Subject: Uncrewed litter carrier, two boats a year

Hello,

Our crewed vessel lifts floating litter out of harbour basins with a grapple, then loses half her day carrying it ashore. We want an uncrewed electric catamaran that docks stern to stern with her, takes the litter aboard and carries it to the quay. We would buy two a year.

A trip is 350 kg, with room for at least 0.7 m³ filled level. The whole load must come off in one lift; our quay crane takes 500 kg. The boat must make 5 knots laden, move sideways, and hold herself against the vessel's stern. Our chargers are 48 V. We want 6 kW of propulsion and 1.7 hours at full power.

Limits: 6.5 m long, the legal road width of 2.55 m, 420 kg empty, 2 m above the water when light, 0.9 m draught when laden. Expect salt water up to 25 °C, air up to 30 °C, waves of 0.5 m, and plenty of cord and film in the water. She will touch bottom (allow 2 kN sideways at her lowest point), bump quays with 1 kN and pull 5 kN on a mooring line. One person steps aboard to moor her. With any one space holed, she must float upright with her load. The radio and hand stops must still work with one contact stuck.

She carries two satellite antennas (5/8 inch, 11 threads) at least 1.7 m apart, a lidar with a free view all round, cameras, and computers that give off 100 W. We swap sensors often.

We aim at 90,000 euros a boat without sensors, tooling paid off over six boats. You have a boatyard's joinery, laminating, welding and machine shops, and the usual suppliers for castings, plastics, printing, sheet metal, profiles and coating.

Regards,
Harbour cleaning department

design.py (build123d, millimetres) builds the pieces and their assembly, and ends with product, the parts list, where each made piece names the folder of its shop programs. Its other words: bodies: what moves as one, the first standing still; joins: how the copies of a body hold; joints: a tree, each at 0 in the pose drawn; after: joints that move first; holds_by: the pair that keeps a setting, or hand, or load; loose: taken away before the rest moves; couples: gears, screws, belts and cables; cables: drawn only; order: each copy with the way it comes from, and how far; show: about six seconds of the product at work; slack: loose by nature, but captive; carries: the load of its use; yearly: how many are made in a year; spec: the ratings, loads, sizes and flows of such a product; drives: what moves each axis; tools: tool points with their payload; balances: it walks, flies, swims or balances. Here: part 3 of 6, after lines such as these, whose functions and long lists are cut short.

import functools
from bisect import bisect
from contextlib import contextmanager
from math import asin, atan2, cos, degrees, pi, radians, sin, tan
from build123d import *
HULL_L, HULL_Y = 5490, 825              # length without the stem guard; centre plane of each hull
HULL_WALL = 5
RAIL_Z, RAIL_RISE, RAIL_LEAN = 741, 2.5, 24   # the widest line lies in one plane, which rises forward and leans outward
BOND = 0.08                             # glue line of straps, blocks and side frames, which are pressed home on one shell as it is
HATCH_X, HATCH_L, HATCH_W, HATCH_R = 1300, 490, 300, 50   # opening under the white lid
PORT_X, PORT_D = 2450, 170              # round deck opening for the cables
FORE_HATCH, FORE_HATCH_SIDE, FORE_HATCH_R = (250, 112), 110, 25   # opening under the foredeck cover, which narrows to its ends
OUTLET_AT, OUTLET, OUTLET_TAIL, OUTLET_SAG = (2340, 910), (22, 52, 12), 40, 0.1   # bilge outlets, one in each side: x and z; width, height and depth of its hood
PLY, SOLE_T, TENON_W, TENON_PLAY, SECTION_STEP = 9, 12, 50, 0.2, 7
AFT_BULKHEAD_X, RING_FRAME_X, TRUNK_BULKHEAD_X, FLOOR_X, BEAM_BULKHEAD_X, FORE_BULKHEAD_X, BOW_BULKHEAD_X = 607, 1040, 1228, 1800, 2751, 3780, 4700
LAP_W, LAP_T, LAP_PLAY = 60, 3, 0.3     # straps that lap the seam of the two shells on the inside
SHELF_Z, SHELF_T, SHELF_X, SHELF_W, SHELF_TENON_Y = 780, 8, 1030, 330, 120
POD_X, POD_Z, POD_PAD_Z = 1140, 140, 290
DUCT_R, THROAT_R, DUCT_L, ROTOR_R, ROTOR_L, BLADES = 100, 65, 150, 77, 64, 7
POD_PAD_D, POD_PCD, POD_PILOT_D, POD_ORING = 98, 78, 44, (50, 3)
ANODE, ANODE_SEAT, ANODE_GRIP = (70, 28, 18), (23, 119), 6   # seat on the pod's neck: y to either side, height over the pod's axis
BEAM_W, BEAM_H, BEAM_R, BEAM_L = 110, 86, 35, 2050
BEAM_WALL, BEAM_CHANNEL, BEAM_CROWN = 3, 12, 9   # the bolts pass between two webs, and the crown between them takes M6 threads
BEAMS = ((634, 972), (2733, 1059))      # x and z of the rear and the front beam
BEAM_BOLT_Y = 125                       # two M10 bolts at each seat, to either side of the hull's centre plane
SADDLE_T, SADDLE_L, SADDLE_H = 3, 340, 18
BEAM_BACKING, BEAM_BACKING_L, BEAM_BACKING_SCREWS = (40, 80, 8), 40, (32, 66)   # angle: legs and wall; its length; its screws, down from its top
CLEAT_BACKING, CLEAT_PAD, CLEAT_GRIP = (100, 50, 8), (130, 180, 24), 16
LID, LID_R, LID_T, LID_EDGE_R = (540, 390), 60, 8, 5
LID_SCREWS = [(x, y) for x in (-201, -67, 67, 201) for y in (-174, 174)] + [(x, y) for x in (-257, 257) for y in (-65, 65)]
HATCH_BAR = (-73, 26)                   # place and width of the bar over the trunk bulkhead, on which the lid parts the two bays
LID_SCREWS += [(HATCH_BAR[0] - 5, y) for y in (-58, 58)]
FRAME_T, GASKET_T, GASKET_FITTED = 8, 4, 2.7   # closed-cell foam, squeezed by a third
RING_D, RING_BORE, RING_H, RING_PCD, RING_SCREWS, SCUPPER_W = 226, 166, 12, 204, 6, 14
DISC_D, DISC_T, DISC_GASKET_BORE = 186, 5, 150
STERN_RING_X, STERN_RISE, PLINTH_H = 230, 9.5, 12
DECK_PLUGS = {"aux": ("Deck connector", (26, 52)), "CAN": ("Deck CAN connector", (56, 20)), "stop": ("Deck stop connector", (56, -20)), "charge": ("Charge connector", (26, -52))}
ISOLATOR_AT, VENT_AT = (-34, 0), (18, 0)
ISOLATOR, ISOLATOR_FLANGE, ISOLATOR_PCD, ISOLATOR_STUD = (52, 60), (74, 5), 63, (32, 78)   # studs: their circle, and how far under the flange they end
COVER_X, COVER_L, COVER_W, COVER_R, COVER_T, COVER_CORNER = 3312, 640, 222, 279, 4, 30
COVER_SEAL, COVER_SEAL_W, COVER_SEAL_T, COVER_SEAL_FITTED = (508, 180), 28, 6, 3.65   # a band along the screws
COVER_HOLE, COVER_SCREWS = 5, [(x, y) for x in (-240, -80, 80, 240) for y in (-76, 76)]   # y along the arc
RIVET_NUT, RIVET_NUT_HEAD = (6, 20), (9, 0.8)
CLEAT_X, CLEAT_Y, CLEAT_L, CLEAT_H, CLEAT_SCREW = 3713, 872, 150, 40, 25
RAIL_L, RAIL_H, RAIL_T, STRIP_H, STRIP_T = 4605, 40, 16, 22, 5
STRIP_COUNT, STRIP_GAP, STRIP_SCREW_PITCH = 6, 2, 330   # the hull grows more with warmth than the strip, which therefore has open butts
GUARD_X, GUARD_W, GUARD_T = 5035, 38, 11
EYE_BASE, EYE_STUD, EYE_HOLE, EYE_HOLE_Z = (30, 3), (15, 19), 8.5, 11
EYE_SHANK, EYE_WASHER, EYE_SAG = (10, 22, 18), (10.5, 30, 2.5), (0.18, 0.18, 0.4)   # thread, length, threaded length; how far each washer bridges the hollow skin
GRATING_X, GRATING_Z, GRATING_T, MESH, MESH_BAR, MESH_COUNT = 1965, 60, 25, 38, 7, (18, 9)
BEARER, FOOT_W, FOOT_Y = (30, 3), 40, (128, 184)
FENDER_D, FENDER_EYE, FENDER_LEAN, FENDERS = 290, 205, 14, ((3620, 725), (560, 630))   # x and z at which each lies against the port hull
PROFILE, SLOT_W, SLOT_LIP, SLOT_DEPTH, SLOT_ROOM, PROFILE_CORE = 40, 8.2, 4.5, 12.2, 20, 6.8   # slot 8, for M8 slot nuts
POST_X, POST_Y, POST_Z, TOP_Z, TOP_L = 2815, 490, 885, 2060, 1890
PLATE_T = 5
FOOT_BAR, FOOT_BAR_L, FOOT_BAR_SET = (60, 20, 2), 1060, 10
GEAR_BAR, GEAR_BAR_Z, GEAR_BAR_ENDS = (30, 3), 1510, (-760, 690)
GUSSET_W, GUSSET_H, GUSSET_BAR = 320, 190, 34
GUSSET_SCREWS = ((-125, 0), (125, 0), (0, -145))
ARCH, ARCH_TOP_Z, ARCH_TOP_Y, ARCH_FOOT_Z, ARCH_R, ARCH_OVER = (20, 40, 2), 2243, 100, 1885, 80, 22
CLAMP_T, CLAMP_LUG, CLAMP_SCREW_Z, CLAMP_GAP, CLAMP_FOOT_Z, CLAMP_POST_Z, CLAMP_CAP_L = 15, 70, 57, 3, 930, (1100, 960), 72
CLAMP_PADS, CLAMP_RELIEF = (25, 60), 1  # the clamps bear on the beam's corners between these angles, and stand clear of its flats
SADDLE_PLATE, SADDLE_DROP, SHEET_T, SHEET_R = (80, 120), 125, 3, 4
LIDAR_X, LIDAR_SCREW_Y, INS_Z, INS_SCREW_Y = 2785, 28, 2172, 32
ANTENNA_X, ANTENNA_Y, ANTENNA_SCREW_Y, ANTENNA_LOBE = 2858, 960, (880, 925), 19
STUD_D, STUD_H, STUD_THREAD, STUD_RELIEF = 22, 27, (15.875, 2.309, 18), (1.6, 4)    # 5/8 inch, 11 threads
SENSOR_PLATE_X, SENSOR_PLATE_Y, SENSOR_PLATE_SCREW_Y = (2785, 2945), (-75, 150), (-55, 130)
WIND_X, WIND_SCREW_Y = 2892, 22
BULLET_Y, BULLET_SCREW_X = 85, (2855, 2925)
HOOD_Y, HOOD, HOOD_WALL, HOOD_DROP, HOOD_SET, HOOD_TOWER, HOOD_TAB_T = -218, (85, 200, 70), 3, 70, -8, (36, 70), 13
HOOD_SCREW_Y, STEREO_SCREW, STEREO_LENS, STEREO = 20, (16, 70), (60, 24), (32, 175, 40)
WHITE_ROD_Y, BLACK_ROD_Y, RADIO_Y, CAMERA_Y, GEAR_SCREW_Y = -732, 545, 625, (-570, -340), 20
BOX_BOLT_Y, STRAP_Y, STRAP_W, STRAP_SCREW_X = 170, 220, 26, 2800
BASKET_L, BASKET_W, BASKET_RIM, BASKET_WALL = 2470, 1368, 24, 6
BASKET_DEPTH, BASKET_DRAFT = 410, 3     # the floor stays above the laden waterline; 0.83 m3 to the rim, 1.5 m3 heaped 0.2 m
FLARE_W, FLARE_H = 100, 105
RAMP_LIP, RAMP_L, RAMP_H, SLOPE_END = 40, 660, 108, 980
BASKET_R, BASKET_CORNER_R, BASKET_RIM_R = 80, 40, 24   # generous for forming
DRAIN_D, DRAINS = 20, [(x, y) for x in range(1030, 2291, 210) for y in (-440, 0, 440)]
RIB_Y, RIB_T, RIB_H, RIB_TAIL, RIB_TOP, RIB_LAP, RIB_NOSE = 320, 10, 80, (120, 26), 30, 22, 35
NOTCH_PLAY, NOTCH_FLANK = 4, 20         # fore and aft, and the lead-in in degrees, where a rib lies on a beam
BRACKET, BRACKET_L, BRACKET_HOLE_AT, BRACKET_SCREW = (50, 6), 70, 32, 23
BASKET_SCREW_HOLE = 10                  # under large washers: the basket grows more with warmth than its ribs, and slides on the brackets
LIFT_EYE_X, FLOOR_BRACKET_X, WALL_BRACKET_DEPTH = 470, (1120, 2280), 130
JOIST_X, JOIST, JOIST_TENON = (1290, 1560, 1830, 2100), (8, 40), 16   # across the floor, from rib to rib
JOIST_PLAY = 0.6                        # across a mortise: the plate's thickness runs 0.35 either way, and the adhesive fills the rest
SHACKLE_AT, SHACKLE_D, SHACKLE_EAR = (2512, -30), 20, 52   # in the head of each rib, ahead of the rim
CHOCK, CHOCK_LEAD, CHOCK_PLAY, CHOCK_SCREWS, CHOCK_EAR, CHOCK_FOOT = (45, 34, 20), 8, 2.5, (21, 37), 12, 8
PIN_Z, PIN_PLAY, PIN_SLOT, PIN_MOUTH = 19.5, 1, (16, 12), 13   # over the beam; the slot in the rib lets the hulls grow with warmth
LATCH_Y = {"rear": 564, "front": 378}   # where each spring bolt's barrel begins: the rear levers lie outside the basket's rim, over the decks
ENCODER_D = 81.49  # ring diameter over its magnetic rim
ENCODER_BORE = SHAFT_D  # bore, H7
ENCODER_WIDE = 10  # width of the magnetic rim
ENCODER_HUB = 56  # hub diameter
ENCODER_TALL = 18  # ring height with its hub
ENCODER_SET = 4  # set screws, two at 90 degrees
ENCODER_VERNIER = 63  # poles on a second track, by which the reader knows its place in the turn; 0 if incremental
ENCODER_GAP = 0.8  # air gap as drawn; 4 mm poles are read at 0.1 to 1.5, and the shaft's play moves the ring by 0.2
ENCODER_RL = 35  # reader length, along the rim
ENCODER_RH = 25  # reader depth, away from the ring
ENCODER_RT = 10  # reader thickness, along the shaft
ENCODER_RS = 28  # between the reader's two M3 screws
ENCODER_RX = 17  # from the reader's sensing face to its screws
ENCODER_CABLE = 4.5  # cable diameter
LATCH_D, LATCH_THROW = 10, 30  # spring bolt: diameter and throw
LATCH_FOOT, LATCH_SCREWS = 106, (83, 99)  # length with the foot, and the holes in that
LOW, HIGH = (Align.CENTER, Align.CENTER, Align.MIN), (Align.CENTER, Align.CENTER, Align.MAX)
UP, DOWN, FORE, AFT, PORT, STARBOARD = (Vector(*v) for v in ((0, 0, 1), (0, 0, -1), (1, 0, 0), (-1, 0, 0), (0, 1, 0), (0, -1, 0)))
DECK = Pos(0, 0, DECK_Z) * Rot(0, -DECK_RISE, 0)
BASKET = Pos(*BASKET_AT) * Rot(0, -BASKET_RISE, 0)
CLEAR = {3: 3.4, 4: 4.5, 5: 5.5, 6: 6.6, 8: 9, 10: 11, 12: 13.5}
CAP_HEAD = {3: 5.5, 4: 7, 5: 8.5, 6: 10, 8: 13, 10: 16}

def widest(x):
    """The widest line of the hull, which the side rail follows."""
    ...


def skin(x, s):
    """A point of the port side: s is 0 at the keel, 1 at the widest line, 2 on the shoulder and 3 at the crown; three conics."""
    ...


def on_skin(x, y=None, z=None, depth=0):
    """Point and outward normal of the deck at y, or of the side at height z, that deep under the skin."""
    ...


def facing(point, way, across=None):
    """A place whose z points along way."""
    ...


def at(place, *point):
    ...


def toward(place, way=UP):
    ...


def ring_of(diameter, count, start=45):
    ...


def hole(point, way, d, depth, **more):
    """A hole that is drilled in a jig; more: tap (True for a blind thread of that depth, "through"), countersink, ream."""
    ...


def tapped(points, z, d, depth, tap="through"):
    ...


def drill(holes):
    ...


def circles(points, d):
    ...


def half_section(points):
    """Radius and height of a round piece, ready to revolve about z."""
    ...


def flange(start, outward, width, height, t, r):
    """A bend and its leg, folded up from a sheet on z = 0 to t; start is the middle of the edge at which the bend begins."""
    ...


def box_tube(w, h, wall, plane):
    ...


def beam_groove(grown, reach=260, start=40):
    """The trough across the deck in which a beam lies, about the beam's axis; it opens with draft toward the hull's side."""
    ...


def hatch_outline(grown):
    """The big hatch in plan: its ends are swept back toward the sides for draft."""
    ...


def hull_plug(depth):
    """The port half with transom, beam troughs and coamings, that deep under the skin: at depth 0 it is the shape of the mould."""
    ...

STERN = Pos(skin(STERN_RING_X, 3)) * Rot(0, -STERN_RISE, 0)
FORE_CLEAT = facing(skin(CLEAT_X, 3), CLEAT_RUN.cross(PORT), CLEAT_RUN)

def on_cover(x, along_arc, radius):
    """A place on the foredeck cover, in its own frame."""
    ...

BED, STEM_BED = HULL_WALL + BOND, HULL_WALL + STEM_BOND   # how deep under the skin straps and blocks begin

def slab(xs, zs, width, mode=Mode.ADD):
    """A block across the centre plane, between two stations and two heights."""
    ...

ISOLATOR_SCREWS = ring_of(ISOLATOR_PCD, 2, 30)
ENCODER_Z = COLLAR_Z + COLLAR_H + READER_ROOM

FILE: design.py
def make_encoder_ring():
    up = (Align.CENTER, Align.CENTER, Align.MIN)
    with BuildPart() as ring:
        Cylinder(ENCODER_D / 2, ENCODER_WIDE, align=up)
        for z in (0, ENCODER_WIDE - 0.4):  # the edges of the magnetic rim, 1.5 mm thick
            with BuildSketch(Plane.XY.offset(z)):
                Circle(ENCODER_D / 2 - 1.5)
                Circle(ENCODER_D / 2 - 1.8, mode=Mode.SUBTRACT)
            extrude(amount=0.4, mode=Mode.SUBTRACT)
        if ENCODER_VERNIER:
            with BuildSketch(Plane.XY.offset(ENCODER_WIDE / 2 - 0.15)):  # parts the two tracks
                Circle(ENCODER_D / 2 + 1)
                Circle(ENCODER_D / 2 - 0.2, mode=Mode.SUBTRACT)
            extrude(amount=0.3, mode=Mode.SUBTRACT)
        Cylinder(ENCODER_HUB / 2, ENCODER_TALL, align=up)
        chamfer(ring.edges().group_by(Axis.Z)[-1], 0.5)
        Cylinder(ENCODER_BORE / 2, ENCODER_TALL, align=up, mode=Mode.SUBTRACT)
        for turn in (0, 90):
            with Locations(Location((0, 0, ENCODER_WIDE + 4), (-turn, 90 - turn, 0))):
                Cylinder(ENCODER_SET / 2, ENCODER_HUB, align=up, mode=Mode.SUBTRACT)
    return ring.part


def make_encoder_reader():
    face = ENCODER_D / 2 + ENCODER_GAP
    with BuildPart() as reader:
        with Locations((face, 0, 0)):
            Box(ENCODER_RH, ENCODER_RL, ENCODER_RT, align=(Align.MIN, Align.CENTER, Align.MIN))
        fillet(reader.edges().filter_by(Axis.Z), 1.5)
        chamfer(reader.faces().sort_by(Axis.Z)[-1].edges(), 0.5)
        for wide, deep in ((3.4, ENCODER_RT), (5.8, 3.2)):  # slots for M3 socket heads, to set the air gap
            with BuildSketch(Plane.XY.offset(ENCODER_RT)):
                with Locations((face + ENCODER_RX, -ENCODER_RS / 2), (face + ENCODER_RX, ENCODER_RS / 2)):
                    SlotCenterToCenter(2, wide)
            extrude(amount=-deep, mode=Mode.SUBTRACT)
        with Locations(Location((face + ENCODER_RH, 0, ENCODER_RT / 2), (0, 90, 0))):
            Cylinder(ENCODER_CABLE / 2 + 1.2, 4, align=(Align.CENTER, Align.CENTER, Align.MIN))  # the cable's sleeve
        with Locations((face + 4, 0, ENCODER_RT)):
            Cylinder(1, 0.6, mode=Mode.SUBTRACT)  # marks the sensing point
    return reader.part


def make_reader_standoff():
    with BuildPart() as standoff:
        with BuildSketch():
            RegularPolygon(2.75, 6, major_radius=False)
        extrude(amount=ENCODER_Z - SHELF_Z)
        Cylinder(1.5, 6, align=HIGH)
        drill([hole((0, 0, ENCODER_Z - SHELF_Z), DOWN, 3, 8)])
    return standoff.part


POD_THREADS = [*[hole((*p, POD_PAD_Z - POD_Z), DOWN, 8, 14) for p in ring_of(POD_PCD, 4)],
               *[hole((0, s * ANODE_SEAT[0], ANODE_SEAT[1]), STARBOARD * s, 6, 14) for s in (-1, 1)]]


def make_anode():
    """Two on each pod waste in place of its aluminium, which is bolted to stainless steel: about 30 g a year."""
    with BuildPart() as anode:
        Box(*ANODE, align=LOW)
        chamfer(anode.faces().sort_by(Axis.Z)[-1].edges(), 6)
        with Locations((0, 0, ANODE[2])):
            CounterBoreHole(CLEAR[6] / 2, CAP_HEAD[6] / 2 + 0.5, ANODE[2] - ANODE_GRIP)
    return anode.part


def make_pod():
    """Duct with the potted stator and the water-lubricated bearings, neck, mounting pad and skeg; it thrusts along +x."""
    l, rotor, pad = DUCT_L / 2, ROTOR_L / 2 + 0.05, POD_PAD_Z - POD_Z
    with BuildPart() as pod:
        with BuildSketch():
            with BuildLine():
                Spline((rotor, THROAT_R), (l - 18, THROAT_R + 4), (l, THROAT_R + 17), (l - 16, DUCT_R - 4), (0, DUCT_R), (-l + 30, DUCT_R - 10), (-l, THROAT_R + 8))
                Polyline((-l, THROAT_R + 8), (-l, THROAT_R + 4), (-rotor, THROAT_R), (-rotor, ROTOR_R + 0.05), (rotor, ROTOR_R + 0.05), (rotor, THROAT_R))
            make_face()
        revolve(axis=Axis.X)
        with BuildSketch(Plane.XY.offset(ROTOR_R + 4)):
            Ellipse(46, 21)
        extrude(amount=pad - ROTOR_R - 10)
        with Locations((0, 0, pad)):
            Cylinder(POD_PAD_D / 2, 14, align=HIGH)
            Cylinder(POD_PILOT_D / 2, 3, align=HIGH, mode=Mode.SUBTRACT)
        with BuildSketch(Plane.XY.offset(pad)):
            Circle(POD_ORING[0] / 2 + 4)
            Circle(POD_ORING[0] / 2, mode=Mode.SUBTRACT)
        extrude(amount=-2.3, mode=Mode.SUBTRACT)
        with Locations((0, 0, ANODE_SEAT[1])):
            Box(ANODE[0], 2 * ANODE_SEAT[0], ANODE[1])
        drill(POD_THREADS)
        with BuildSketch(Plane.XZ):
            Polygon((48, -86), (-48, -86), (-52, -POD_Z), (-8, -POD_Z), align=None)
        extrude(amount=4, both=True)
    return pod.part


def make_pod_rotor():
    """The magnet ring, whose blades point inward and leave the middle open; right-handed, so that it drives ahead when it turns about +x."""
    with BuildPart() as blade:
        for radius, chord, angle in ((16, 16, 62), (42, 38, 46), (THROAT_R + 3, 50, 34)):
            with BuildSketch(Plane.XY.offset(radius)):
                Ellipse(2, chord / 2, rotation=angle)
        loft()
    with BuildPart() as rotor:
        Cylinder(ROTOR_R, ROTOR_L, rotation=(0, 90, 0))
        Cylinder(THROAT_R, ROTOR_L, rotation=(0, 90, 0), mode=Mode.SUBTRACT)
        with Locations(*[Rot(360 * k / BLADES, 0, 0) for k in range(BLADES)]):
            add(blade.part)
    return rotor.part


# ---------------------------------------------------------------- beams
BEAM_BOLTS = [s * HULL_Y + k * BEAM_BOLT_Y for s in (-1, 1) for k in (-1, 1)]
BOLT_HOLES = [hole((0, y, BEAM_H / 2), DOWN, CLEAR[10], BEAM_H) for y in BEAM_BOLTS]
CHOCK_SEATS = [(s * (RIB_Y + k * (RIB_T / 2 + CHOCK_PLAY)), s * k) for s in (-1, 1) for k in (-1, 1)]      # y of a chock's face, and the way it runs from there
CHOCK_THREADS = tapped([(0, y + way * u) for y, way in CHOCK_SEATS for u in CHOCK_SCREWS], BEAM_H / 2, 6, BEAM_CROWN + 1)
LATCH_THREADS = {end: tapped([(0, s * (y + u)) for s in (-1, 1) for u in LATCH_SCREWS], BEAM_H / 2, 6, BEAM_CROWN + 1) for end, y in LATCH_Y.items()}
REAR_BEAM_HOLES = BOLT_HOLES + CHOCK_THREADS + LATCH_THREADS["rear"] + tapped([(0, s * CLEAT_Y + k * CLEAT_SCREW) for s in (-1, 1) for k in (-1, 1)], BEAM_H / 2, 6, BEAM_CROWN + 1)
FRONT_BEAM_HOLES = BOLT_HOLES + CHOCK_THREADS + LATCH_THREADS["front"] + [hole((0, s * BOX_BOLT_Y, BEAM_H / 2), DOWN, CLEAR[8], BEAM_H) for s in (-1, 1)]


def beam_section():
    with BuildSketch(Plane.XZ) as section:
        RectangleRounded(BEAM_W, BEAM_H, BEAM_R)
        RectangleRounded(BEAM_W - 2 * BEAM_WALL, BEAM_H - 2 * BEAM_WALL, BEAM_R - BEAM_WALL, mode=Mode.SUBTRACT)
        Rectangle(BEAM_CHANNEL + 2 * BEAM_WALL, BEAM_H)
        RectangleRounded(BEAM_CHANNEL, BEAM_H - 2 * BEAM_CROWN, 1, mode=Mode.SUBTRACT)
    return section.sketch


def make_rear_beam():
    with BuildPart() as beam:
        extrude(beam_section(), amount=BEAM_L / 2, both=True)
        drill(REAR_BEAM_HOLES)
    return beam.part


def make_front_beam():
    with BuildPart() as beam:
        extrude(beam_section(), amount=BEAM_L / 2, both=True)
        drill(FRONT_BEAM_HOLES)
    return beam.part


def make_beam_saddle():
    """Beds the straight beam in the drafted trough."""
    with BuildPart() as saddle:
        add(beam_groove(SADDLE_T - 0.1, SADDLE_L / 2))
        split(bisect_by=Plane.XZ, keep=Keep.BOTTOM)
        split(bisect_by=Plane.XY.offset(SADDLE_H - BEAM_H / 2), keep=Keep.BOTTOM)
        mirror(about=Plane.XZ)
        with BuildSketch(Plane.XZ):
            RectangleRounded(BEAM_W, BEAM_H, BEAM_R)
        extrude(amount=SADDLE_L, both=True, mode=Mode.SUBTRACT)
        drill([hole((0, s * BEAM_BOLT_Y, 0), DOWN, CLEAR[10], BEAM_H) for s in (-1, 1)])
    return saddle.part


BEAM_BACKING_HOLES = [hole((0, BEAM_BULKHEAD_X - BEAMS[1][0], 0), UP, 10, BEAM_BACKING[2], tap="through"),
                      *[hole((0, 0, drop), PORT, 8, BEAM_BACKING[2], tap="through") for drop in BEAM_BACKING_SCREWS]]
CLEAT_BACKING_HOLES = tapped([(-CLEAT_SCREW, 0), (CLEAT_SCREW, 0)], 0, 6, CLEAT_BACKING[2])

def make_beam_backing():
    """Its short leg is the nut of a beam bolt. Its long leg is bonded and screwed to the bulkhead, so that the hulls rack against that and not against the skin."""
    reach, drop, t = BEAM_BACKING
    with BuildPart() as angle:
        with BuildSketch(Plane.YZ):
            Polygon((0, 0), (reach, 0), (reach, t), (t, t), (t, drop), (0, drop), align=None)
        extrude(amount=BEAM_BACKING_L / 2, both=True)
        drill(BEAM_BACKING_HOLES)
    return angle.part


def make_cleat_backing():
    with BuildPart() as plate:
        with BuildSketch():
            RectangleRounded(*CLEAT_BACKING[:2], 6)
        extrude(amount=-CLEAT_BACKING[2])
        drill(CLEAT_BACKING_HOLES)
    return plate.part


CLEAT_NUTS = FORE_CLEAT * Pos(0, 0, -HULL_WALL - CLEAT_GRIP)


def make_cleat_pad():
    """Bonded under both shells and to the fore bulkhead: 5 kN across the cleat gives 10 MPa in it. Its tongue laps the seam as far as the foredeck opening."""
    (length, width, t), inside, end = CLEAT_PAD, FORE_CLEAT.position.Z - HULL_WALL, FORE_BULKHEAD_X - BOND
    with BuildPart() as pad:
        slab((end - length, end), (inside - t, TOP_Z), width)
        slab((COVER_X + FORE_HATCH[0] / 2, end), (inside - 2 * LAP_T, TOP_Z), LAP_W)
        add(hull_plug(BED), mode=Mode.INTERSECT)
        mirror(about=Plane.XZ)
        with Locations(CLEAT_NUTS):
            Box(CLEAT_BACKING[0] + 1, CLEAT_BACKING[1] + 1, t, align=HIGH, mode=Mode.SUBTRACT)
        drill([hole(at(CLEAT_NUTS, s * CLEAT_SCREW, 0, 0), toward(CLEAT_NUTS), CLEAR[6], t) for s in (-1, 1)])
    return pad.part


# ---------------------------------------------------------------- hatches and deck rings
HATCH_FRAME_HOLES = [hole((*p, 0), DOWN, 6, FRAME_T) for p in LID_SCREWS]      # these and the next two take heat-set inserts
RING_POINTS = ring_of(RING_PCD, RING_SCREWS, 30)
RING_BASE_HOLES = [hole((*p, 0), DOWN, 6, FRAME_T) for p in RING_POINTS]
PLINTH_HOLES = [hole((*p, 0), DOWN, 6, 3 * PLINTH_H) for p in RING_POINTS]
SOCKET_PLATE_HOLES = [*tapped([VENT_AT, *[p for _, p in DECK_PLUGS.values()]], DISC_T, 20, DISC_T),
                      *tapped([(ISOLATOR_AT[0] + x, ISOLATOR_AT[1] + y) for x, y in ISOLATOR_SCREWS], DISC_T, 4, DISC_T)]
SWITCH_PLATE_HOLES = tapped([(0, 0)], DISC_T, 22, DISC_T)


def hatch_openings():
    """One over the steering gear, and one over battery and switchgear."""
    with BuildSketch() as openings:
        add(hatch_outline(-HULL_WALL))
        with Locations((HATCH_BAR[0], 0)):
            Rectangle(HATCH_BAR[1], HATCH_W, mode=Mode.SUBTRACT)
    return openings.sketch


def make_hatch_frame():
    """Of the shells' own plastic, so that it moves with them; bonded on the coaming's trimmed rim, with a fillet inside and out."""
    with BuildPart() as frame:
        with BuildSketch():
            RectangleRounded(*LID, LID_R)
            add(hatch_openings(), mode=Mode.SUBTRACT)
        extrude(amount=-FRAME_T)
        drill(HATCH_FRAME_HOLES)
    return frame.part


def make_hatch_gasket():
    with BuildPart() as gasket:
        with BuildSketch():
            RectangleRounded(LID[0] - 6, LID[1] - 20, LID_R)
            add(hatch_openings(), mode=Mode.SUBTRACT)
            circles(LID_SCREWS, CLEAR[5])
        extrude(amount=GASKET_T)
    return gasket.part


def make_hatch_lid():
    with BuildPart() as lid:
        with BuildSketch():
            RectangleRounded(*LID, LID_R)
        extrude(amount=LID_T)
        fillet(lid.faces().sort_by(Axis.Z)[-1].edges(), LID_EDGE_R)
        with Locations(*LID_SCREWS):
            Hole(CLEAR[5] / 2)
    return lid.part


def make_ring_base():
    with BuildPart() as base:
        with BuildSketch():
            Circle(RING_D / 2)
            Circle(PORT_D / 2 - HULL_WALL, mode=Mode.SUBTRACT)
        extrude(amount=-FRAME_T)
        drill(RING_BASE_HOLES)
    return base.part


def off_deck(place):
    """Takes away what of a piece at that place lies inside the hull."""
    half = place.inverse() * Pos(0, 0, BOND) * hull_plug(0)
    for side in (half, half.mirror(Plane.XZ)):
        add(side, mode=Mode.SUBTRACT)


def make_stern_plinth():
    """A flat seat for the stern ring on the cambered deck."""
    with BuildPart() as plinth:
        Cylinder(RING_D / 2, 50, align=HIGH)
        Hole(DISC_GASKET_BORE / 2)
        off_deck(STERN * Pos(0, 0, PLINTH_H))
        drill(PLINTH_HOLES)
    return plinth.part


def make_ring_gasket():
    with BuildPart() as gasket:
        with BuildSketch():
            Circle(DISC_D / 2 - 1)
            Circle(DISC_GASKET_BORE / 2, mode=Mode.SUBTRACT)
        extrude(amount=GASKET_T)
    return gasket.part


def make_deck_ring():
    """Clamps a plate on its gasket; two scuppers drain the dish."""
    step = GASKET_FITTED + DISC_T
    with BuildPart() as ring:
        revolve(half_section([(DISC_D / 2 + 0.4, 0), (RING_D / 2 - 1, 0), (RING_D / 2 - 1, RING_H), (RING_BORE / 2, RING_H), (RING_BORE / 2, step), (DISC_D / 2 + 0.4, step)]), Axis.Z)
        fillet(ring.faces().sort_by(Axis.Z)[-1].edges(), 3)
        with Locations(*RING_POINTS):
            Hole(CLEAR[5] / 2)
        with PolarLocations(RING_D / 2 + 9, 2 * RING_SCREWS, 15):      # finger scallops
            Hole(15)
        slab((-RING_D, RING_D), (step, RING_H), SCUPPER_W, Mode.SUBTRACT)
    return ring.part


def make_socket_plate():
    with BuildPart() as plate:
        Cylinder(DISC_D / 2, DISC_T, align=LOW)
        with Locations(ISOLATOR_AT):
            Hole(ISOLATOR[0] / 2 + 0.3)
        drill(SOCKET_PLATE_HOLES)
    return plate.part


def make_switch_plate():
    with BuildPart() as plate:
        Cylinder(DISC_D / 2, DISC_T, align=LOW)
        drill(SWITCH_PLATE_HOLES)
    return plate.part


def make_kill_switch():
    with BuildPart() as switch:
        revolve(half_section([(0, -45), (11, -45), (11, 0), (16, 0), (16, 14), (10, 16), (10, 30), (22, 32), (22, 40), (15, 45), (0, 46)]), Axis.Z)
    return switch.part


def make_pump_outlet():
    """A skin fitting whose hood turns the water down the side; its y points down."""
    (width, height, depth), wall = OUTLET, 2
    with BuildPart() as outlet:
        with BuildSketch():
            with Locations((0, (height - width) / 2)):
                SlotOverall(height, width, rotation=90)
        extrude(amount=depth)
        fillet(outlet.faces().sort_by(Axis.Z)[-1].edges(), 4)
        revolve(half_section([(0, -OUTLET_TAIL), (6.5, -OUTLET_TAIL), (6.5, -14), (8, -14), (8, 0), (0, 0)]), Axis.Z)
        with Locations((0, -5, wall)):
            Box(width - 4 * wall, height, depth - 2 * wall, align=(Align.CENTER, Align.MIN, Align.MIN), mode=Mode.SUBTRACT)
        drill([hole((0, 0, wall), DOWN, 10, OUTLET_TAIL + wall)])
    return outlet.part


def cover_blank(stretch):
    """In the flat; stretch is the radius of its middle layer over that of the cover's inside."""
    with BuildSketch() as blank:
        RectangleRounded(COVER_L, COVER_W * stretch, COVER_CORNER)
        circles([(x, y * stretch) for x, y in COVER_SCREWS], COVER_HOLE)
    return blank.sketch


def cover_gasket_blank(stretch):
    length, width = COVER_SEAL
    with BuildSketch() as blank:
        RectangleRounded(length, width * stretch, COVER_SEAL_W / 2)
        Rectangle(length - 2 * COVER_SEAL_W, (width - 2 * COVER_SEAL_W) * stretch, mode=Mode.SUBTRACT)
        circles([(x, y * stretch) for x, y in COVER_SCREWS], RIVET_NUT_HEAD[0] + 1)
    return blank.sketch


def rolled(length, width, inside, t, mode=Mode.ADD):
    """A rectangle that is rolled about x; its width is measured on the cover's inside."""
    half = degrees(width / 2 / COVER_R)
    with BuildSketch(Plane.XZ.rotated((half, 0, 0))) as section:
        with Locations((0, inside)):
            Rectangle(length, t, align=(Align.CENTER, Align.MIN))
    revolve(section.sketch, Axis((0, 0, 0), AFT), 2 * half, mode=mode)


def cover_holes(inside, t, d):
    return [hole(p.position, toward(p), d, t + 2) for p in (on_cover(x, y, inside - 1) for x, y in COVER_SCREWS)]


def make_foredeck_cover():
    with BuildPart() as cover:
        rolled(COVER_L, COVER_W, COVER_R, COVER_T)
        fillet([e for e in cover.edges() if abs(e.length - COVER_T) < 0.01], COVER_CORNER)
        drill(cover_holes(COVER_R, COVER_T, COVER_HOLE))
    return cover.part


def make_cover_gasket():
    inside = COVER_R - COVER_SEAL_T
    with BuildPart() as gasket:
        rolled(*COVER_SEAL, inside, COVER_SEAL_T)
        fillet([e for e in gasket.edges() if abs(e.length - COVER_SEAL_T) < 0.01], COVER_SEAL_W / 2)
        rolled(*[size - 2 * COVER_SEAL_W for size in COVER_SEAL], inside - 1, COVER_SEAL_T + 2, Mode.SUBTRACT)
        drill(cover_holes(inside, COVER_SEAL_T, RIVET_NUT_HEAD[0] + 1))
    return gasket.part


# ---------------------------------------------------------------- rails, guards and small fittings
def rail_arc():
    """The place of the port rail's middle (x along it, y outward in the plane of the arc), the arc's radius and half its angle."""
    arc = Edge.make_three_point_arc(*[widest(x) + PORT * BOND / 2 for x in (12, RAIL_L / 2, RAIL_L)])
    out = (arc @ 0.5 - arc.arc_center).normalized()
    return facing(arc @ 0.5, (arc % 0.5).cross(out), arc % 0.5), arc.radius, degrees(arc.length / arc.radius / 2)


RAIL, RAIL_R, RAIL_HALF = rail_arc()
RAIL_SECTION = [(0, -RAIL_H / 2), (RAIL_T - 6, -RAIL_H / 2), (RAIL_T, -STRIP_H / 2 - 1), (RAIL_T, STRIP_H / 2 + 1), (RAIL_T - 6, RAIL_H / 2), (0, RAIL_H / 2)]
STRIP_SECTION = [(RAIL_T, -STRIP_H / 2), (RAIL_T + 2, -STRIP_H / 2), (RAIL_T + STRIP_T, -STRIP_H / 4), (RAIL_T + STRIP_T, STRIP_H / 4), (RAIL_T + 2, STRIP_H / 2), (RAIL_T, STRIP_H / 2)]


def round_rail(share):
    """From the rail's middle along its arc, to -1 at its after end and 1 at its fore end."""
    return Pos(0, -RAIL_R, 0) * Rot(0, 0, -share * RAIL_HALF) * Pos(0, RAIL_R, 0)


def on_rail(share):
    """An upright section of the rail: x points out of the hull and y up."""
    return round_rail(share) * Rot(-RAIL_LEAN, 0, 0) * facing((0, 0, 0), FORE, PORT)


RAIL_REACH = RAIL_R * radians(RAIL_HALF)
STRIP_SHARE = 1 / STRIP_COUNT - STRIP_GAP / 2 / RAIL_REACH
STRIP_PLACES = [round_rail((2 * k + 1) / STRIP_COUNT - 1) for k in range(STRIP_COUNT)]
STRIP_SCREW_PLACES = [on_rail(k * STRIP_SCREW_PITCH / RAIL_REACH) * facing((RAIL_T + STRIP_T, 0, 0), FORE) for k in (-1, 0, 1)]
RAIL_SCREW_PLACES = [strip * screw for strip in STRIP_PLACES for screw in STRIP_SCREW_PLACES]
RAIL_HOLES = [hole(at(p, 0, 0, -STRIP_T), toward(p, DOWN), 2.2, RAIL_T - 2) for p in RAIL_SCREW_PLACES]
STRIP_HOLES = [hole(at(p, 0, 0, 0.1), toward(p, DOWN), 3.2, STRIP_T + 0.5, countersink=6.3) for p in STRIP_SCREW_PLACES]


def along_rail(section, holes, share=1):
    with BuildPart() as rail:
        with BuildSketch(Plane(on_rail(-share))):
            Polygon(*section, align=None)
        revolve(axis=Axis((0, -RAIL_R, 0), DOWN), revolution_arc=2 * share * RAIL_HALF)
        drill(holes)
    return rail.part


def make_rub_rail():
    return along_rail(RAIL_SECTION, RAIL_HOLES)


def make_rail_strip():
    return along_rail(STRIP_SECTION, STRIP_HOLES, STRIP_SHARE)


def make_stem_guard():
    """A foam edge guard, stuck on from the foredeck down to the forefoot."""
    stations = []
    for x in (GUARD_X, 5110, 5180, 5240, 5290, 5335, 5375, 5410, 5440, 5465, HULL_L - 6):
        top, run = skin(x, 3), (skin(x + 1, 3) - skin(x - 1, 3)).normalized()
        half = min(GUARD_W / 2, 0.82 * skin(x, 1).Y)
        stations.append((top, run, half, (top.Z - on_skin(x, y=half)[0].Z) * run.X))
    stations.append((Vector(HULL_L + 1, 0, skin(HULL_L, 0).Z), DOWN, *stations[-1][2:]))
    with BuildPart() as guard:
        for top, run, half, drop in stations:
            with BuildSketch(Plane(top, x_dir=PORT, z_dir=run)):
                with BuildLine():
                    ThreePointArc((-half, -drop), (0, 0), (half, -drop))
                    Line((half, -drop), (half + 4, 3 - drop))
                    ThreePointArc((half + 4, 3 - drop), (0, GUARD_T), (-half - 4, 3 - drop))
                    Line((-half - 4, 3 - drop), (-half, -drop))
                make_face()
        loft()
    return guard.part


def make_cleat():
    with BuildPart() as cleat:
        with BuildSketch():
            SlotOverall(2 * CLEAT_SCREW + 30, 22)
        extrude(amount=4)
        with Locations((-CLEAT_SCREW, 0, 0), (CLEAT_SCREW, 0, 0)):
            Cone(10, 7, CLEAT_H - 6, align=LOW)
        with BuildSketch(Plane.XY.offset(CLEAT_H)):
            SlotOverall(CLEAT_L, 20)
        horn = extrude(amount=-10)
        fillet(horn.faces().sort_by(Axis.Z)[-1].edges(), 3)
        drill([hole((s * CLEAT_SCREW, 0, CLEAT_H), DOWN, CLEAR[6], CLEAT_H, countersink=13.44) for s in (-1, 1)])
    return cleat.part


EYE_HOLES = [hole((EYE_STUD[0] / 2, 0, EYE_HOLE_Z), AFT, EYE_HOLE, EYE_STUD[0])]


def make_bridle_eye():
    """Its shank passes through the skin to a large washer and a lock nut: 1 kN on the line bears with 20 MPa."""
    (base, t), (stud, height), (d, length, _) = EYE_BASE, EYE_STUD, EYE_SHANK
    with BuildPart() as eye:
        revolve(half_section([(0, -length), (d / 2 - 1, -length), (d / 2, 1 - length), (d / 2, 0), (base / 2, 0), (base / 2, t - 1), (base / 2 - 1, t), (stud / 2, t), (stud / 2, height - 2), (stud / 2 - 2, height), (0, height)]), Axis.Z)
        drill(EYE_HOLES)
    return eye.part


def make_fender():
    r = FENDER_D / 2
    with BuildPart() as fender:
        with BuildSketch(Plane.XZ):
            with BuildLine():
                ThreePointArc((0, -r), (r, 0), (0.6 * r, 0.8 * r))
                Polyline((0.6 * r, 0.8 * r), (24, 1.3 * r), (18, 1.55 * r), (0, 1.55 * r), (0, -r))
            make_face()
        revolve(axis=Axis.Z)
        drill([hole((-40, 0, FENDER_EYE), FORE, 16, 80)])
    return fender.part


BEARER_X = [GRATING_X + s * MESH * (MESH_COUNT[0] - 1) / 2 for s in (-1, 1)]
GRATING_SCREW_Y = MESH * (MESH_COUNT[1] - 1) / 2
BEARER_L = MESH * MESH_COUNT[1] + MESH_BAR
BEARER_HOLES = [hole((0, s * GRATING_SCREW_Y, BEARER[0] / 2), DOWN, CLEAR[6], BEARER[0]) for s in (-1, 1)]
FOOT_HOLES = [hole((0, GRATING_SCREW_Y, GRATING_Z - BEARER[0]), DOWN, 7, 16)]    # for a heat-set insert


def make_grating():
    with BuildPart() as grating:
        with BuildSketch():
            Rectangle(MESH * MESH_COUNT[0] + MESH_BAR, BEARER_L)
            with GridLocations(MESH, MESH, *MESH_COUNT):
                Rectangle(MESH - MESH_BAR, MESH - MESH_BAR, mode=Mode.SUBTRACT)
        extrude(amount=GRATING_T)
    return grating.part


def make_grating_bearer():
    with BuildPart() as bearer:
        extrude(box_tube(BEARER[0], BEARER[0], BEARER[1], Plane.XZ), amount=BEARER_L / 2, both=True)
        drill(BEARER_HOLES)
    return bearer.part


def grating_foot(x):
    """A block that is bonded on the deck's shoulder."""
    (inner, outer), top = FOOT_Y, GRATING_Z - BEARER[0]
    with BuildPart() as foot:
        with BuildSketch(Plane.YZ):
            Polygon((inner, -45), (outer, -45), (outer, 0), (outer - 12, top), (inner, top), align=None)
        extrude(amount=FOOT_W / 2, both=True)
        for turn in (0, 180):                                         # one shape serves on both sides
            off_deck(DECK * Pos(x, 0, 0) * Rot(0, 0, turn))
        drill(FOOT_HOLES)
    return foot.part


def make_aft_grating_foot():
    return grating_foot(BEARER_X[0])


def make_fore_grating_foot():
    return grating_foot(BEARER_X[1])


# ---------------------------------------------------------------- basket; the top of its rim is z = 0
BASKET_LEAN, RAMP_FALL = tan(radians(BASKET_DRAFT)), (RAMP_H - RAMP_LIP) / RAMP_L
BASKET_SIDE = [(BASKET_W / 2 - BASKET_RIM + FLARE_W / 2, FLARE_H / 2), (BASKET_W / 2 - BASKET_RIM - FLARE_W, -FLARE_H),
               (BASKET_W / 2 - BASKET_RIM - FLARE_W - BASKET_LEAN * (BASKET_DEPTH + 100 - FLARE_H), -BASKET_DEPTH - 100)]
BASKET_RUN = [(-3 * RAMP_LIP - 60, 60), (-2 * RAMP_LIP, -RAMP_LIP + 2 * RAMP_LIP * RAMP_FALL), (RAMP_L, -RAMP_H), (SLOPE_END, -BASKET_DEPTH),
              (BASKET_L - BASKET_RIM - BASKET_LEAN * BASKET_DEPTH, -BASKET_DEPTH), (BASKET_L - BASKET_RIM + BASKET_LEAN * 60, 60)]


def bracket_seat(side, x, z, out):
    """Outside the wall whose inside passes through x and z: z points out of the basket, y away from the rib."""
    out = Vector(out).normalized()
    return facing(Vector(x, side * (RIB_Y + RIB_T / 2), z) + out * BASKET_WALL, out, (PORT * side).cross(out))


EYE_BRACKETS = {s: [bracket_seat(s, LIFT_EYE_X, -RAMP_LIP - RAMP_FALL * LIFT_EYE_X, (-RAMP_FALL, 0, -1))] for s in (-1, 1)}
WALL_BRACKETS = {s: [*[bracket_seat(s, x, -BASKET_DEPTH, DOWN) for x in FLOOR_BRACKET_X],
                     bracket_seat(s, BASKET_L - BASKET_RIM - BASKET_LEAN * WALL_BRACKET_DEPTH, -WALL_BRACKET_DEPTH, (1, 0, -BASKET_LEAN))] for s in (-1, 1)}
LIFT_EYES = [seat * facing((0, BRACKET_HOLE_AT, -BASKET_WALL), DOWN, FORE) for seats in EYE_BRACKETS.values() for seat in seats]      # on the inside, z into the basket
WALL_BOLTS = [seat * facing((k * BRACKET_SCREW, BRACKET_HOLE_AT, -BASKET_WALL), DOWN) for seats in WALL_BRACKETS.values() for seat in seats for k in (-1, 1)]
BASKET_HOLES = [*[hole((x, y, 1 - BASKET_DEPTH), DOWN, DRAIN_D, BASKET_WALL + 2) for x, y in DRAINS],
                *[hole(at(p, 0, 0, 1), toward(p, DOWN), d, BASKET_WALL + 2) for places, d in ((LIFT_EYES, CLEAR[12]), (WALL_BOLTS, BASKET_SCREW_HOLE)) for p in places]]


def basket_section(points, grown):
    with BuildSketch() as outline:
        Polygon(*points, align=None)
        fillet([v for v in outline.vertices() if -BASKET_DEPTH - 1 < v.Y < 0], BASKET_R)
        if grown:
            offset(amount=grown)
    return outline.sketch


def basket_plug(grown):
    """The inside of the basket on its base plate, grown by so much: at 0 it is the forming tool."""
    with BuildPart() as plug:
        for plane, points, mode in ((Plane.YZ, BASKET_SIDE + [(-y, z) for y, z in BASKET_SIDE[::-1]], Mode.ADD), (Plane.XZ, BASKET_RUN, Mode.INTERSECT)):
            with BuildSketch(plane):
                add(basket_section(points, grown))
            extrude(amount=1.2 * BASKET_L, both=True, mode=mode)
        split(bisect_by=Plane.XY.offset(20), keep=Keep.BOTTOM)
        fillet([e for e in plug.edges() if min(abs(v.Y) for v in e.vertices()) > 100 and (e @ 0).Y * (e @ 1).Y > 0 and (e @ 0.5).Z < 19
                and not is_smooth(plug.part, e)], BASKET_CORNER_R + grown)
        with Locations((BASKET_L / 2 - 60, 0, -grown)):
            Box(BASKET_L + 360, BASKET_W + 120, 40 + grown, align=LOW)
        underside = plug.faces().filter_by(Axis.Z).filter_by_position(Axis.Z, -grown - 0.1, -grown + 0.1)[0]
        fillet(underside.inner_wires()[0].edges(), BASKET_RIM_R - grown)
    return plug.part


def is_smooth(part, edge):
    a, b = [f.normal_at(edge @ 0.5) for f in part.faces() if any(edge.is_same(e) for e in f.edges())]
    return a.dot(b) > 0.999


def make_basket():
    with BuildPart() as basket:
        add(basket_plug(BASKET_WALL))
        add(basket_plug(0), mode=Mode.SUBTRACT)
        Box(BASKET_L, BASKET_W, 2 * BASKET_DEPTH, align=(Align.MIN, Align.CENTER, Align.MAX), mode=Mode.INTERSECT)
        drill(BASKET_HOLES)
    return basket.part


def rib_screws(side):
    """On the brackets, z pointing away from the rib."""
    return [seat * facing((k * BRACKET_SCREW, BRACKET[1], BRACKET_HOLE_AT), PORT) for seat in EYE_BRACKETS[side] + WALL_BRACKETS[side] for k in (-1, 1)]


JOIST_TOP = -BASKET_DEPTH - BASKET_WALL - BOND
RIB_HOLES = tapped([(p.position.X, p.position.Z) for p in rib_screws(1)], RIB_T / 2, 8, RIB_T)


def beam_notch():
    """About the beam's axis; its flanks lead the basket in as the crane sets it down."""
    top = (BEAM_W + NOTCH_PLAY) / 2 - BEAM_R + BEAM_R * tan(radians(45 - NOTCH_FLANK / 2))
    foot = top + 2 * BEAM_H * tan(radians(NOTCH_FLANK))
    with BuildSketch() as notch:
        Polygon((top, BEAM_H / 2), (-top, BEAM_H / 2), (-foot, -1.5 * BEAM_H), (foot, -1.5 * BEAM_H), align=None)
        fillet(notch.vertices().group_by(Axis.Y)[-1], BEAM_R)
    return notch.sketch


def make_basket_rib():
    """The basket lies in two of these, from beam to beam; its x is the basket's, its y the height. The crane's eye stands close behind the rear notch.
    Craned with 350 kg it bears 60 MPa; with the load at the foot of the ramp and slings at 60 degrees, 90 at that notch and 106 under the floor, against 240 proof."""
    beams = [(BASKET * Location(Plane.XZ)).inverse() * Location(Plane.XZ) * Pos(*beam) for beam in BEAMS]
    (rear, rear_z), (front, front_z) = ((b.position.X, b.position.Y + BEAM_H / 2 - RIB_LAP) for b in beams)
    (tail, tail_h), deep = RIB_TAIL, BASKET_WALL + RIB_H
    slope = atan2(BASKET_DEPTH - RAMP_H, SLOPE_END - RAMP_L)
    low, heel, leg = -BASKET_DEPTH - deep, SLOPE_END - deep * tan(slope / 2), BASKET_RUN[4][0] + deep
    with BuildPart() as rib:
        with BuildSketch() as outline:
            Polygon((tail, -RIB_TOP), (tail, -RAMP_LIP - RAMP_FALL * tail - BASKET_WALL - tail_h), (rear - BEAM_W, rear_z), (heel - (rear_z - low) / tan(slope), rear_z), (heel, low),
                    (leg - RIB_H / 2, low), (front - BEAM_W / 2, front_z), (front + RIB_NOSE, front_z), (front + RIB_NOSE, front_z + RIB_H - RIB_LAP), (leg, -RIB_TOP), align=None)
            fillet(outline.vertices().group_by(Axis.Y)[0], BASKET_R + deep)
            with Locations(SHACKLE_AT):
                Circle(SHACKLE_EAR / 2)
                Circle(SHACKLE_D / 2, mode=Mode.SUBTRACT)
            add(basket_section(BASKET_RUN, BASKET_WALL + BOND), mode=Mode.SUBTRACT)
            with Locations(*beams):
                add(beam_notch(), mode=Mode.SUBTRACT)
                with Locations((0, BEAM_H / 2 + PIN_Z)):
                    SlotOverall(*PIN_SLOT, mode=Mode.SUBTRACT)
            with Locations(*[(x, JOIST_TOP - JOIST[1] + JOIST_TENON / 2) for x in JOIST_X]):
                Rectangle(JOIST[0] + JOIST_PLAY, JOIST_TENON + TENON_PLAY, mode=Mode.SUBTRACT)
        extrude(amount=RIB_T / 2, both=True)
        drill(RIB_HOLES)
    return rib.part


def make_floor_joist():
    """Tenoned and bonded into both ribs, near their neutral line. With them the floor sags under 2 at the rated load; 125 kg on the middle of one give 90 MPa."""
    (t, height), span = JOIST, 2 * RIB_Y - RIB_T
    with BuildPart() as joist:
        with BuildSketch():
            Rectangle(span, height, align=(Align.CENTER, Align.MAX))
            with Locations((0, -height)):
                Rectangle(span + 2 * RIB_T, JOIST_TENON, align=(Align.CENTER, Align.MIN))
        extrude(amount=t / 2, both=True)
    return joist.part


BRACKET_HOLES = [hole((0, BRACKET_HOLE_AT, 0), UP, CLEAR[12], BRACKET[1]),
                 *[h for k in (-1, 1) for h in (hole((k * BRACKET_SCREW, BRACKET_HOLE_AT, 0), UP, 6, BRACKET[1], tap="through"),
                                                hole((k * BRACKET_SCREW, 0, BRACKET_HOLE_AT), PORT, CLEAR[8], BRACKET[1]))]]


def make_rib_bracket():
    """Under the ramp it takes a lifting eye; on floor and front wall, two screws."""
    leg, t = BRACKET
    with BuildPart() as bracket:
        with BuildSketch(Plane.YZ):
            Polygon((0, 0), (leg, 0), (leg, t), (t, t), (t, leg), (0, leg), align=None)
        extrude(amount=BRACKET_L / 2, both=True)
        drill(BRACKET_HOLES)
    return bracket.part


CHOCK_HOLES = [hole((0, PIN_Z, 0), FORE, LATCH_D + PIN_PLAY, CHOCK_EAR, countersink=PIN_MOUTH), *[hole((u, CHOCK_FOOT, 0), STARBOARD, CLEAR[6], CHOCK_FOOT) for u in CHOCK_SCREWS]]


def make_basket_chock():
    """Two fork each rib on each beam, and a spring bolt through all three holds the basket down; its x points away from the rib and its y up."""
    length, height, t = CHOCK
    with BuildPart() as chock:
        with BuildSketch() as outline:
            Polygon((0, 0), (length, 0), (length, CHOCK_FOOT), (CHOCK_EAR, CHOCK_FOOT), (CHOCK_EAR, height), (CHOCK_LEAD, height), (0, height - CHOCK_LEAD), align=None)
            fillet(outline.vertices().sort_by_distance((CHOCK_EAR, CHOCK_FOOT))[0], 3)
        extrude(amount=t / 2, both=True)
        drill(CHOCK_HOLES)
    return chock.part


# ---------------------------------------------------------------- gantry
POST_FRONT, POST_BACK, POST_L = POST_X + PROFILE / 2, POST_X - PROFILE / 2, TOP_Z - PROFILE / 2 - POST_Z
GEAR_BAR_X = POST_FRONT + GEAR_BAR[0] / 2
POST_HOLES = [hole((0, 0, 0), UP, 8, 20, tap=True)]


def profile_section(plane):
    half, neck, room = PROFILE / 2, SLOT_W / 2, SLOT_ROOM / 2
    slot = [(half, neck), (half - SLOT_LIP, neck), (half - SLOT_LIP, room), (half - 7, room), (half - SLOT_DEPTH, room + 7 - SLOT_DEPTH)]
    with BuildSketch(plane) as section:
        RectangleRounded(PROFILE, PROFILE, 3)
        with PolarLocations(0, 4):
            Polygon(*slot, *[(u, -v) for u, v in slot[::-1]], align=None, mode=Mode.SUBTRACT)
        with GridLocations(PROFILE - 10, PROFILE - 10, 2, 2):
            RectangleRounded(6, 6, 1, mode=Mode.SUBTRACT)
        Circle(PROFILE_CORE / 2, mode=Mode.SUBTRACT)
    return section.sketch


def make_post():
    with BuildPart() as upright:
        extrude(profile_section(Plane.XY), amount=POST_L)
        drill(POST_HOLES)
    return upright.part


def make_top_bar():
    with BuildPart() as bar:
        extrude(profile_section(Plane.XZ), amount=TOP_L / 2, both=True)
    return bar.part


def make_profile_cap():
    with BuildPart() as cap:
        with BuildSketch():
            RectangleRounded(PROFILE, PROFILE, 3)
        extrude(amount=4)
        Cylinder(PROFILE_CORE / 2 + 0.04, 8, align=HIGH)
    return cap.part


def make_tube_plug():
    side, wall = GEAR_BAR
    with BuildPart() as plug:
        Box(side, side, 4, align=LOW)
        Box(side - 2 * wall, side - 2 * wall, 10, align=HIGH)
    return plug.part


def sunk_in_tube(middle, way, d, across, wall):
    """The screw's head passes the near wall and bears on the far one, so that it can't crush the tube."""
    return [hole(Vector(middle) + way * across / 2, -way, CLEAR[d], wall + 1), hole(Vector(middle) - way * across / 2, way, CAP_HEAD[d] + 1, wall + 1)]


FOOT_BAR_HOLES = [h for s in (-1, 1) for h in sunk_in_tube((-FOOT_BAR_SET, s * POST_Y, 0), UP, 8, *FOOT_BAR[1:])]


def make_foot_bar():
    """Ties the posts' feet; a sonar pole can be clamped to it for survey work."""
    with BuildPart() as bar:
        extrude(box_tube(*FOOT_BAR, Plane.XZ), amount=FOOT_BAR_L / 2, both=True)
        drill(FOOT_BAR_HOLES)
    return bar.part


HUNG_SCREWS = [y + s * GEAR_SCREW_Y for y in (*CAMERA_Y, RADIO_Y) for s in (-1, 1)] + [-STRAP_Y, STRAP_Y]
STANDING_SCREWS = [WHITE_ROD_Y, BLACK_ROD_Y, -GEAR_SCREW_Y, GEAR_SCREW_Y]
GEAR_BAR_HOLES = [h for ys, way, d in (((-POST_Y, POST_Y), AFT, 8), (HUNG_SCREWS, DOWN, 6), (STANDING_SCREWS, UP, 6)) for y in ys for h in sunk_in_tube((0, y, 0), way, d, *GEAR_BAR)]


def make_equipment_bar():
    with BuildPart() as bar:
        extrude(box_tube(GEAR_BAR[0], *GEAR_BAR, Plane.XZ.offset(-GEAR_BAR_ENDS[1])), amount=GEAR_BAR_ENDS[1] - GEAR_BAR_ENDS[0])
        drill(GEAR_BAR_HOLES)
    return bar.part


ARCH_LEG = Vector(0, POST_Y - ARCH_TOP_Y, ARCH_FOOT_Z - ARCH_TOP_Z).normalized()       # down the port leg
ARCH_END = Vector(0, POST_Y, ARCH_FOOT_Z - ARCH_TOP_Z) + ARCH_LEG * ARCH_OVER
ARCH_CROSS_Y = round(ARCH_TOP_Y + (TOP_Z - ARCH_TOP_Z) * ARCH_LEG.Y / ARCH_LEG.Z, 1)   # where it passes the top bar
ARCH_HOLES = [*[h for s in (-1, 1) for y, z in ((POST_Y, ARCH_FOOT_Z), (ARCH_CROSS_Y, TOP_Z)) for h in sunk_in_tube((0, s * y, z - ARCH_TOP_Z), FORE, 8, ARCH[1], ARCH[2])],
              *[h for s in (-1, 1) for h in sunk_in_tube((0, s * LIDAR_SCREW_Y, 0), UP, 6, ARCH[0], ARCH[2])]]


def make_arch():
    """The A-frame: it braces posts and top bar, and lifts the lidar clear of both."""
    with BuildPart() as arch:
        with BuildLine() as path:
            FilletPolyline(ARCH_END, (0, ARCH_TOP_Y, 0), (0, -ARCH_TOP_Y, 0), (0, -ARCH_END.Y, ARCH_END.Z), radius=ARCH_R)
        sweep(box_tube(ARCH[1], ARCH[0], ARCH[2], Plane(ARCH_END, x_dir=FORE, z_dir=-ARCH_LEG)), path.line)
        drill(ARCH_HOLES)
    return arch.part


def make_gusset():
    top, low, half, bar = PROFILE / 2, PROFILE / 2 - GUSSET_H, GUSSET_W / 2, GUSSET_BAR
    window = half - PROFILE / 2 - 1.45 * bar
    with BuildPart() as gusset:
        with BuildSketch() as outline:
            Polygon((-half, top), (-half, -top / 2), (-top, low), (top, low), (half, -top / 2), (half, top), align=None)
            for s in (-1, 1):
                Polygon(*[(s * top, -top), (s * top, -top - 1.14 * window), (s * (top + window), -top)][::s], align=None, mode=Mode.SUBTRACT)
            fillet(outline.vertices(), 5)
            circles(GUSSET_SCREWS, CLEAR[8])
        extrude(amount=PLATE_T)
    return gusset.part


CLAMP_HOLES = [*[hole((CLAMP_GAP / 2, s * CLAMP_SCREW_Z, 0), FORE, 8, 20, tap=True) for s in (-1, 1)],
               *[hole((POST_X - BEAMS[1][0], z - BEAMS[1][1], CLAMP_T / 2), DOWN, CLEAR[8], CLAMP_T) for z in CLAMP_POST_Z]]
CLAMP_LUG_L = 65                        # the cap's screws bear behind its pads
CLAMP_CAP_HOLES = [hole((-CLAMP_LUG_L, s * CLAMP_SCREW_Z, 0), FORE, CLEAR[8], CLAMP_LUG_L) for s in (-1, 1)]


def clamp_seat():
    """Four pads that wedge on the beam's corners, with flanks that lead it in: 0.5 of scatter in its height or width moves the cap by 0.9 at most, of a gap of 3."""
    corner = Vector(BEAM_W / 2 - BEAM_R, BEAM_H / 2 - BEAM_R)
    (low, high), right, top = map(radians, CLAMP_PADS), BEAM_W / 2 + CLAMP_RELIEF, BEAM_H / 2 + CLAMP_RELIEF
    start, middle, end = (corner + Vector(cos(a), sin(a)) * BEAM_R for a in (low, (low + high) / 2, high))
    with BuildSketch() as seat:
        with BuildLine():
            ThreePointArc(start, middle, end)
            Polyline(end, (end.X - (top - end.Y) * tan(high), top), (0, top), (0, 0), (right, 0), (right, start.Y - (right - start.X) / tan(low)), start)
        make_face()
        mirror(about=Plane.XZ)
        mirror(about=Plane.YZ)
    return seat.sketch

def make_beam_clamp():
    """Holds a post to the front beam, about whose axis it is drawn; its cap draws it shut, with 8 N m on each screw."""
    x, z = BEAMS[1]
    front, foot = POST_FRONT - x, CLAMP_FOOT_Z - z
    with BuildPart() as clamp:
        with BuildSketch() as outline:
            Polygon((CLAMP_GAP / 2, -CLAMP_LUG), (30, -CLAMP_LUG), (front - PROFILE, foot), (front, foot), (front, CLAMP_LUG), (CLAMP_GAP / 2, CLAMP_LUG), align=None)
            fillet([v for v in outline.vertices() if v.X > 1], 10)
            add(clamp_seat(), mode=Mode.SUBTRACT)
        extrude(amount=CLAMP_T / 2, both=True)
        drill(CLAMP_HOLES)
    return clamp.part


def make_clamp_cap():
    with BuildPart() as cap:
        with BuildSketch():
            RectangleRounded(2 * CLAMP_CAP_L, 2 * CLAMP_SCREW_Z - 15, BEAM_R + 10)
            Rectangle(2 * CLAMP_LUG_L, 2 * CLAMP_LUG)
            split(bisect_by=Plane.YZ.offset(-CLAMP_GAP / 2), keep=Keep.BOTTOM)
            add(clamp_seat(), mode=Mode.SUBTRACT)
        extrude(amount=CLAMP_T / 2, both=True)
        drill(CLAMP_CAP_HOLES)
    return cap.part


LIDAR_Z = ARCH_TOP_Z + ARCH[0] / 2 + SHEET_T
LIDAR_SADDLE = facing((POST_BACK - ARCH[1] - 1, 0, LIDAR_Z), DOWN, FORE)      # it lies upside down: its leg hangs behind the arch


def make_lidar_saddle():
    length, width = SADDLE_PLATE
    with BuildPart() as saddle:
        with BuildSketch() as outline:
            Rectangle(length, width, align=(Align.MIN, Align.CENTER))
            fillet(outline.vertices().group_by(Axis.X)[-1], 15)
            circles([(ARCH[1] / 2 + 1, s * LIDAR_SCREW_Y) for s in (-1, 1)], CLEAR[6])
        extrude(amount=SHEET_T)
        add(flange((0, 0, 0), AFT, width, SADDLE_DROP, SHEET_T, SHEET_R))
        drill([hole((0, s * INS_SCREW_Y, LIDAR_Z - INS_Z), AFT, CLEAR[5], 10) for s in (-1, 1)])
    return saddle.part


def make_antenna_plate():
    screws, stud = [(0, y - ANTENNA_Y) for y in ANTENNA_SCREW_Y], (ANTENNA_X - POST_X, 0)
    with BuildPart() as plate:
        with BuildSketch() as outline:
            Polygon((-ANTENNA_LOBE, screws[0][1] - ANTENNA_LOBE), (ANTENNA_LOBE, screws[0][1] - ANTENNA_LOBE), (stud[0] + ANTENNA_LOBE, -ANTENNA_LOBE),
                    (stud[0] + ANTENNA_LOBE, ANTENNA_LOBE), (stud[0] - ANTENNA_LOBE, ANTENNA_LOBE), (-ANTENNA_LOBE, screws[1][1] + ANTENNA_LOBE), align=None)
            fillet(outline.vertices(), 10)
            circles([*screws, stud], CLEAR[8])
        extrude(amount=PLATE_T / 2, both=True)
    return plate.part


STUD_HOLES = [hole((0, 0, 0), UP, 8, 15, tap=True)]


def make_antenna_stud():
    (d, _, length), (deep, wide), r = STUD_THREAD, STUD_RELIEF, STUD_D / 2
    with BuildPart() as stud:
        revolve(half_section([(0, 0), (r, 0), (r, STUD_H), (d / 2 - deep, STUD_H), (d / 2 - deep, STUD_H + wide), (d / 2, STUD_H + wide), (d / 2, STUD_H + length - 1.5),
                              (d / 2 - 1.5, STUD_H + length), (0, STUD_H + length)]), Axis.Z)
        drill(STUD_HOLES)
    return stud.part


def make_sensor_plate():
    """Hangs under the middle of the top bar."""
    (x0, x1), (y0, y1) = SENSOR_PLATE_X, SENSOR_PLATE_Y
    with BuildPart() as plate:
        with BuildSketch() as outline:
            Polygon((x0, y0), (POST_FRONT + 10, y0), (x1, y0 + 40), (x1, y1 - 35), (POST_FRONT + 10, y1), (x0, y1), align=None)
            fillet(outline.vertices(), 12)
            circles([(POST_X, y) for y in (0, *SENSOR_PLATE_SCREW_Y)], CLEAR[8])
            circles([(WIND_X, -WIND_SCREW_Y), (WIND_X, WIND_SCREW_Y), *[(x, BULLET_Y) for x in BULLET_SCREW_X]], CLEAR[6])
        extrude(amount=-PLATE_T)
    return plate.part


def make_camera_hood():
    """Open below; drawn about the middle of the top bar's front face."""
    (deep, wide, high), wall = HOOD, HOOD_WALL
    with BuildPart() as hood:
        with Locations((HOOD_SET, 0, -HOOD_DROP)):
            Box(deep, wide, high, align=HIGH)
        fillet(hood.edges().group_by(Axis.Z)[1] + hood.edges().group_by(Axis.Z)[2], 8)
        with BuildSketch(Plane.XY.offset(-HOOD_DROP - wall)):
            with Locations((HOOD_SET, 0)):
                RectangleRounded(deep - 2 * wall, wide - 2 * wall, 5)
        extrude(amount=-high, mode=Mode.SUBTRACT)
        with Locations((HOOD_TAB_T, 0, -HOOD_DROP)):
            Box(*HOOD_TOWER, HOOD_DROP - PROFILE / 2 - 0.3, align=(Align.MAX, Align.CENTER, Align.MIN))
            Box(HOOD_TAB_T, HOOD_TOWER[1], HOOD_DROP + PROFILE / 2 - 2, align=(Align.MAX, Align.CENTER, Align.MIN))
        for s in (-1, 1):
            drill([hole((0, s * HOOD_SCREW_Y, 0), FORE, CLEAR[8], HOOD_TAB_T), hole((STEREO_SCREW[0], s * STEREO_SCREW[1], -HOOD_DROP), DOWN, CLEAR[4], wall),
                   hole((HOOD_SET, s * STEREO_LENS[0], -HOOD_DROP - wall - STEREO[2] / 2), FORE, STEREO_LENS[1], deep)])
    return hood.part


# ---------------------------------------------------------------- sensors and antennas, all bought; each is drawn about its mounting face
PAIR = [(0, -GEAR_SCREW_Y), (0, GEAR_SCREW_Y)]
MOUNTS = {
    "Lidar": [hole((POST_BACK - ARCH[1] / 2 - LIDAR_X, s * LIDAR_SCREW_Y, 0), UP, 6, 14) for s in (-1, 1)],
    "Inertial unit": [hole((0, s * INS_SCREW_Y, 0), FORE, 5, 12) for s in (-1, 1)],
    "Wind sensor": [hole((0, s * WIND_SCREW_Y, 0), UP, 6, 14) for s in (-1, 1)],
    "Bow camera": [hole((x - POST_X, 0, 0), DOWN, 6, 14) for x in BULLET_SCREW_X],
    "Stereo camera": [hole((0, s * STEREO_SCREW[1], 0), DOWN, 4, 10) for s in (-1, 1)],
    "Small camera": [hole((*p, 0), DOWN, 6, 13) for p in PAIR],
    "Radio stop receiver": [hole((*p, 0), DOWN, 6, 13) for p in PAIR],
    "Dome camera": [hole((*p, 0), UP, 6, 13) for p in PAIR],
    "Mobile antenna": [hole((0, 0, 0), UP, 6, 13)],
    "Radio antenna": [hole((0, 0, 0), UP, 6, 13)],
}
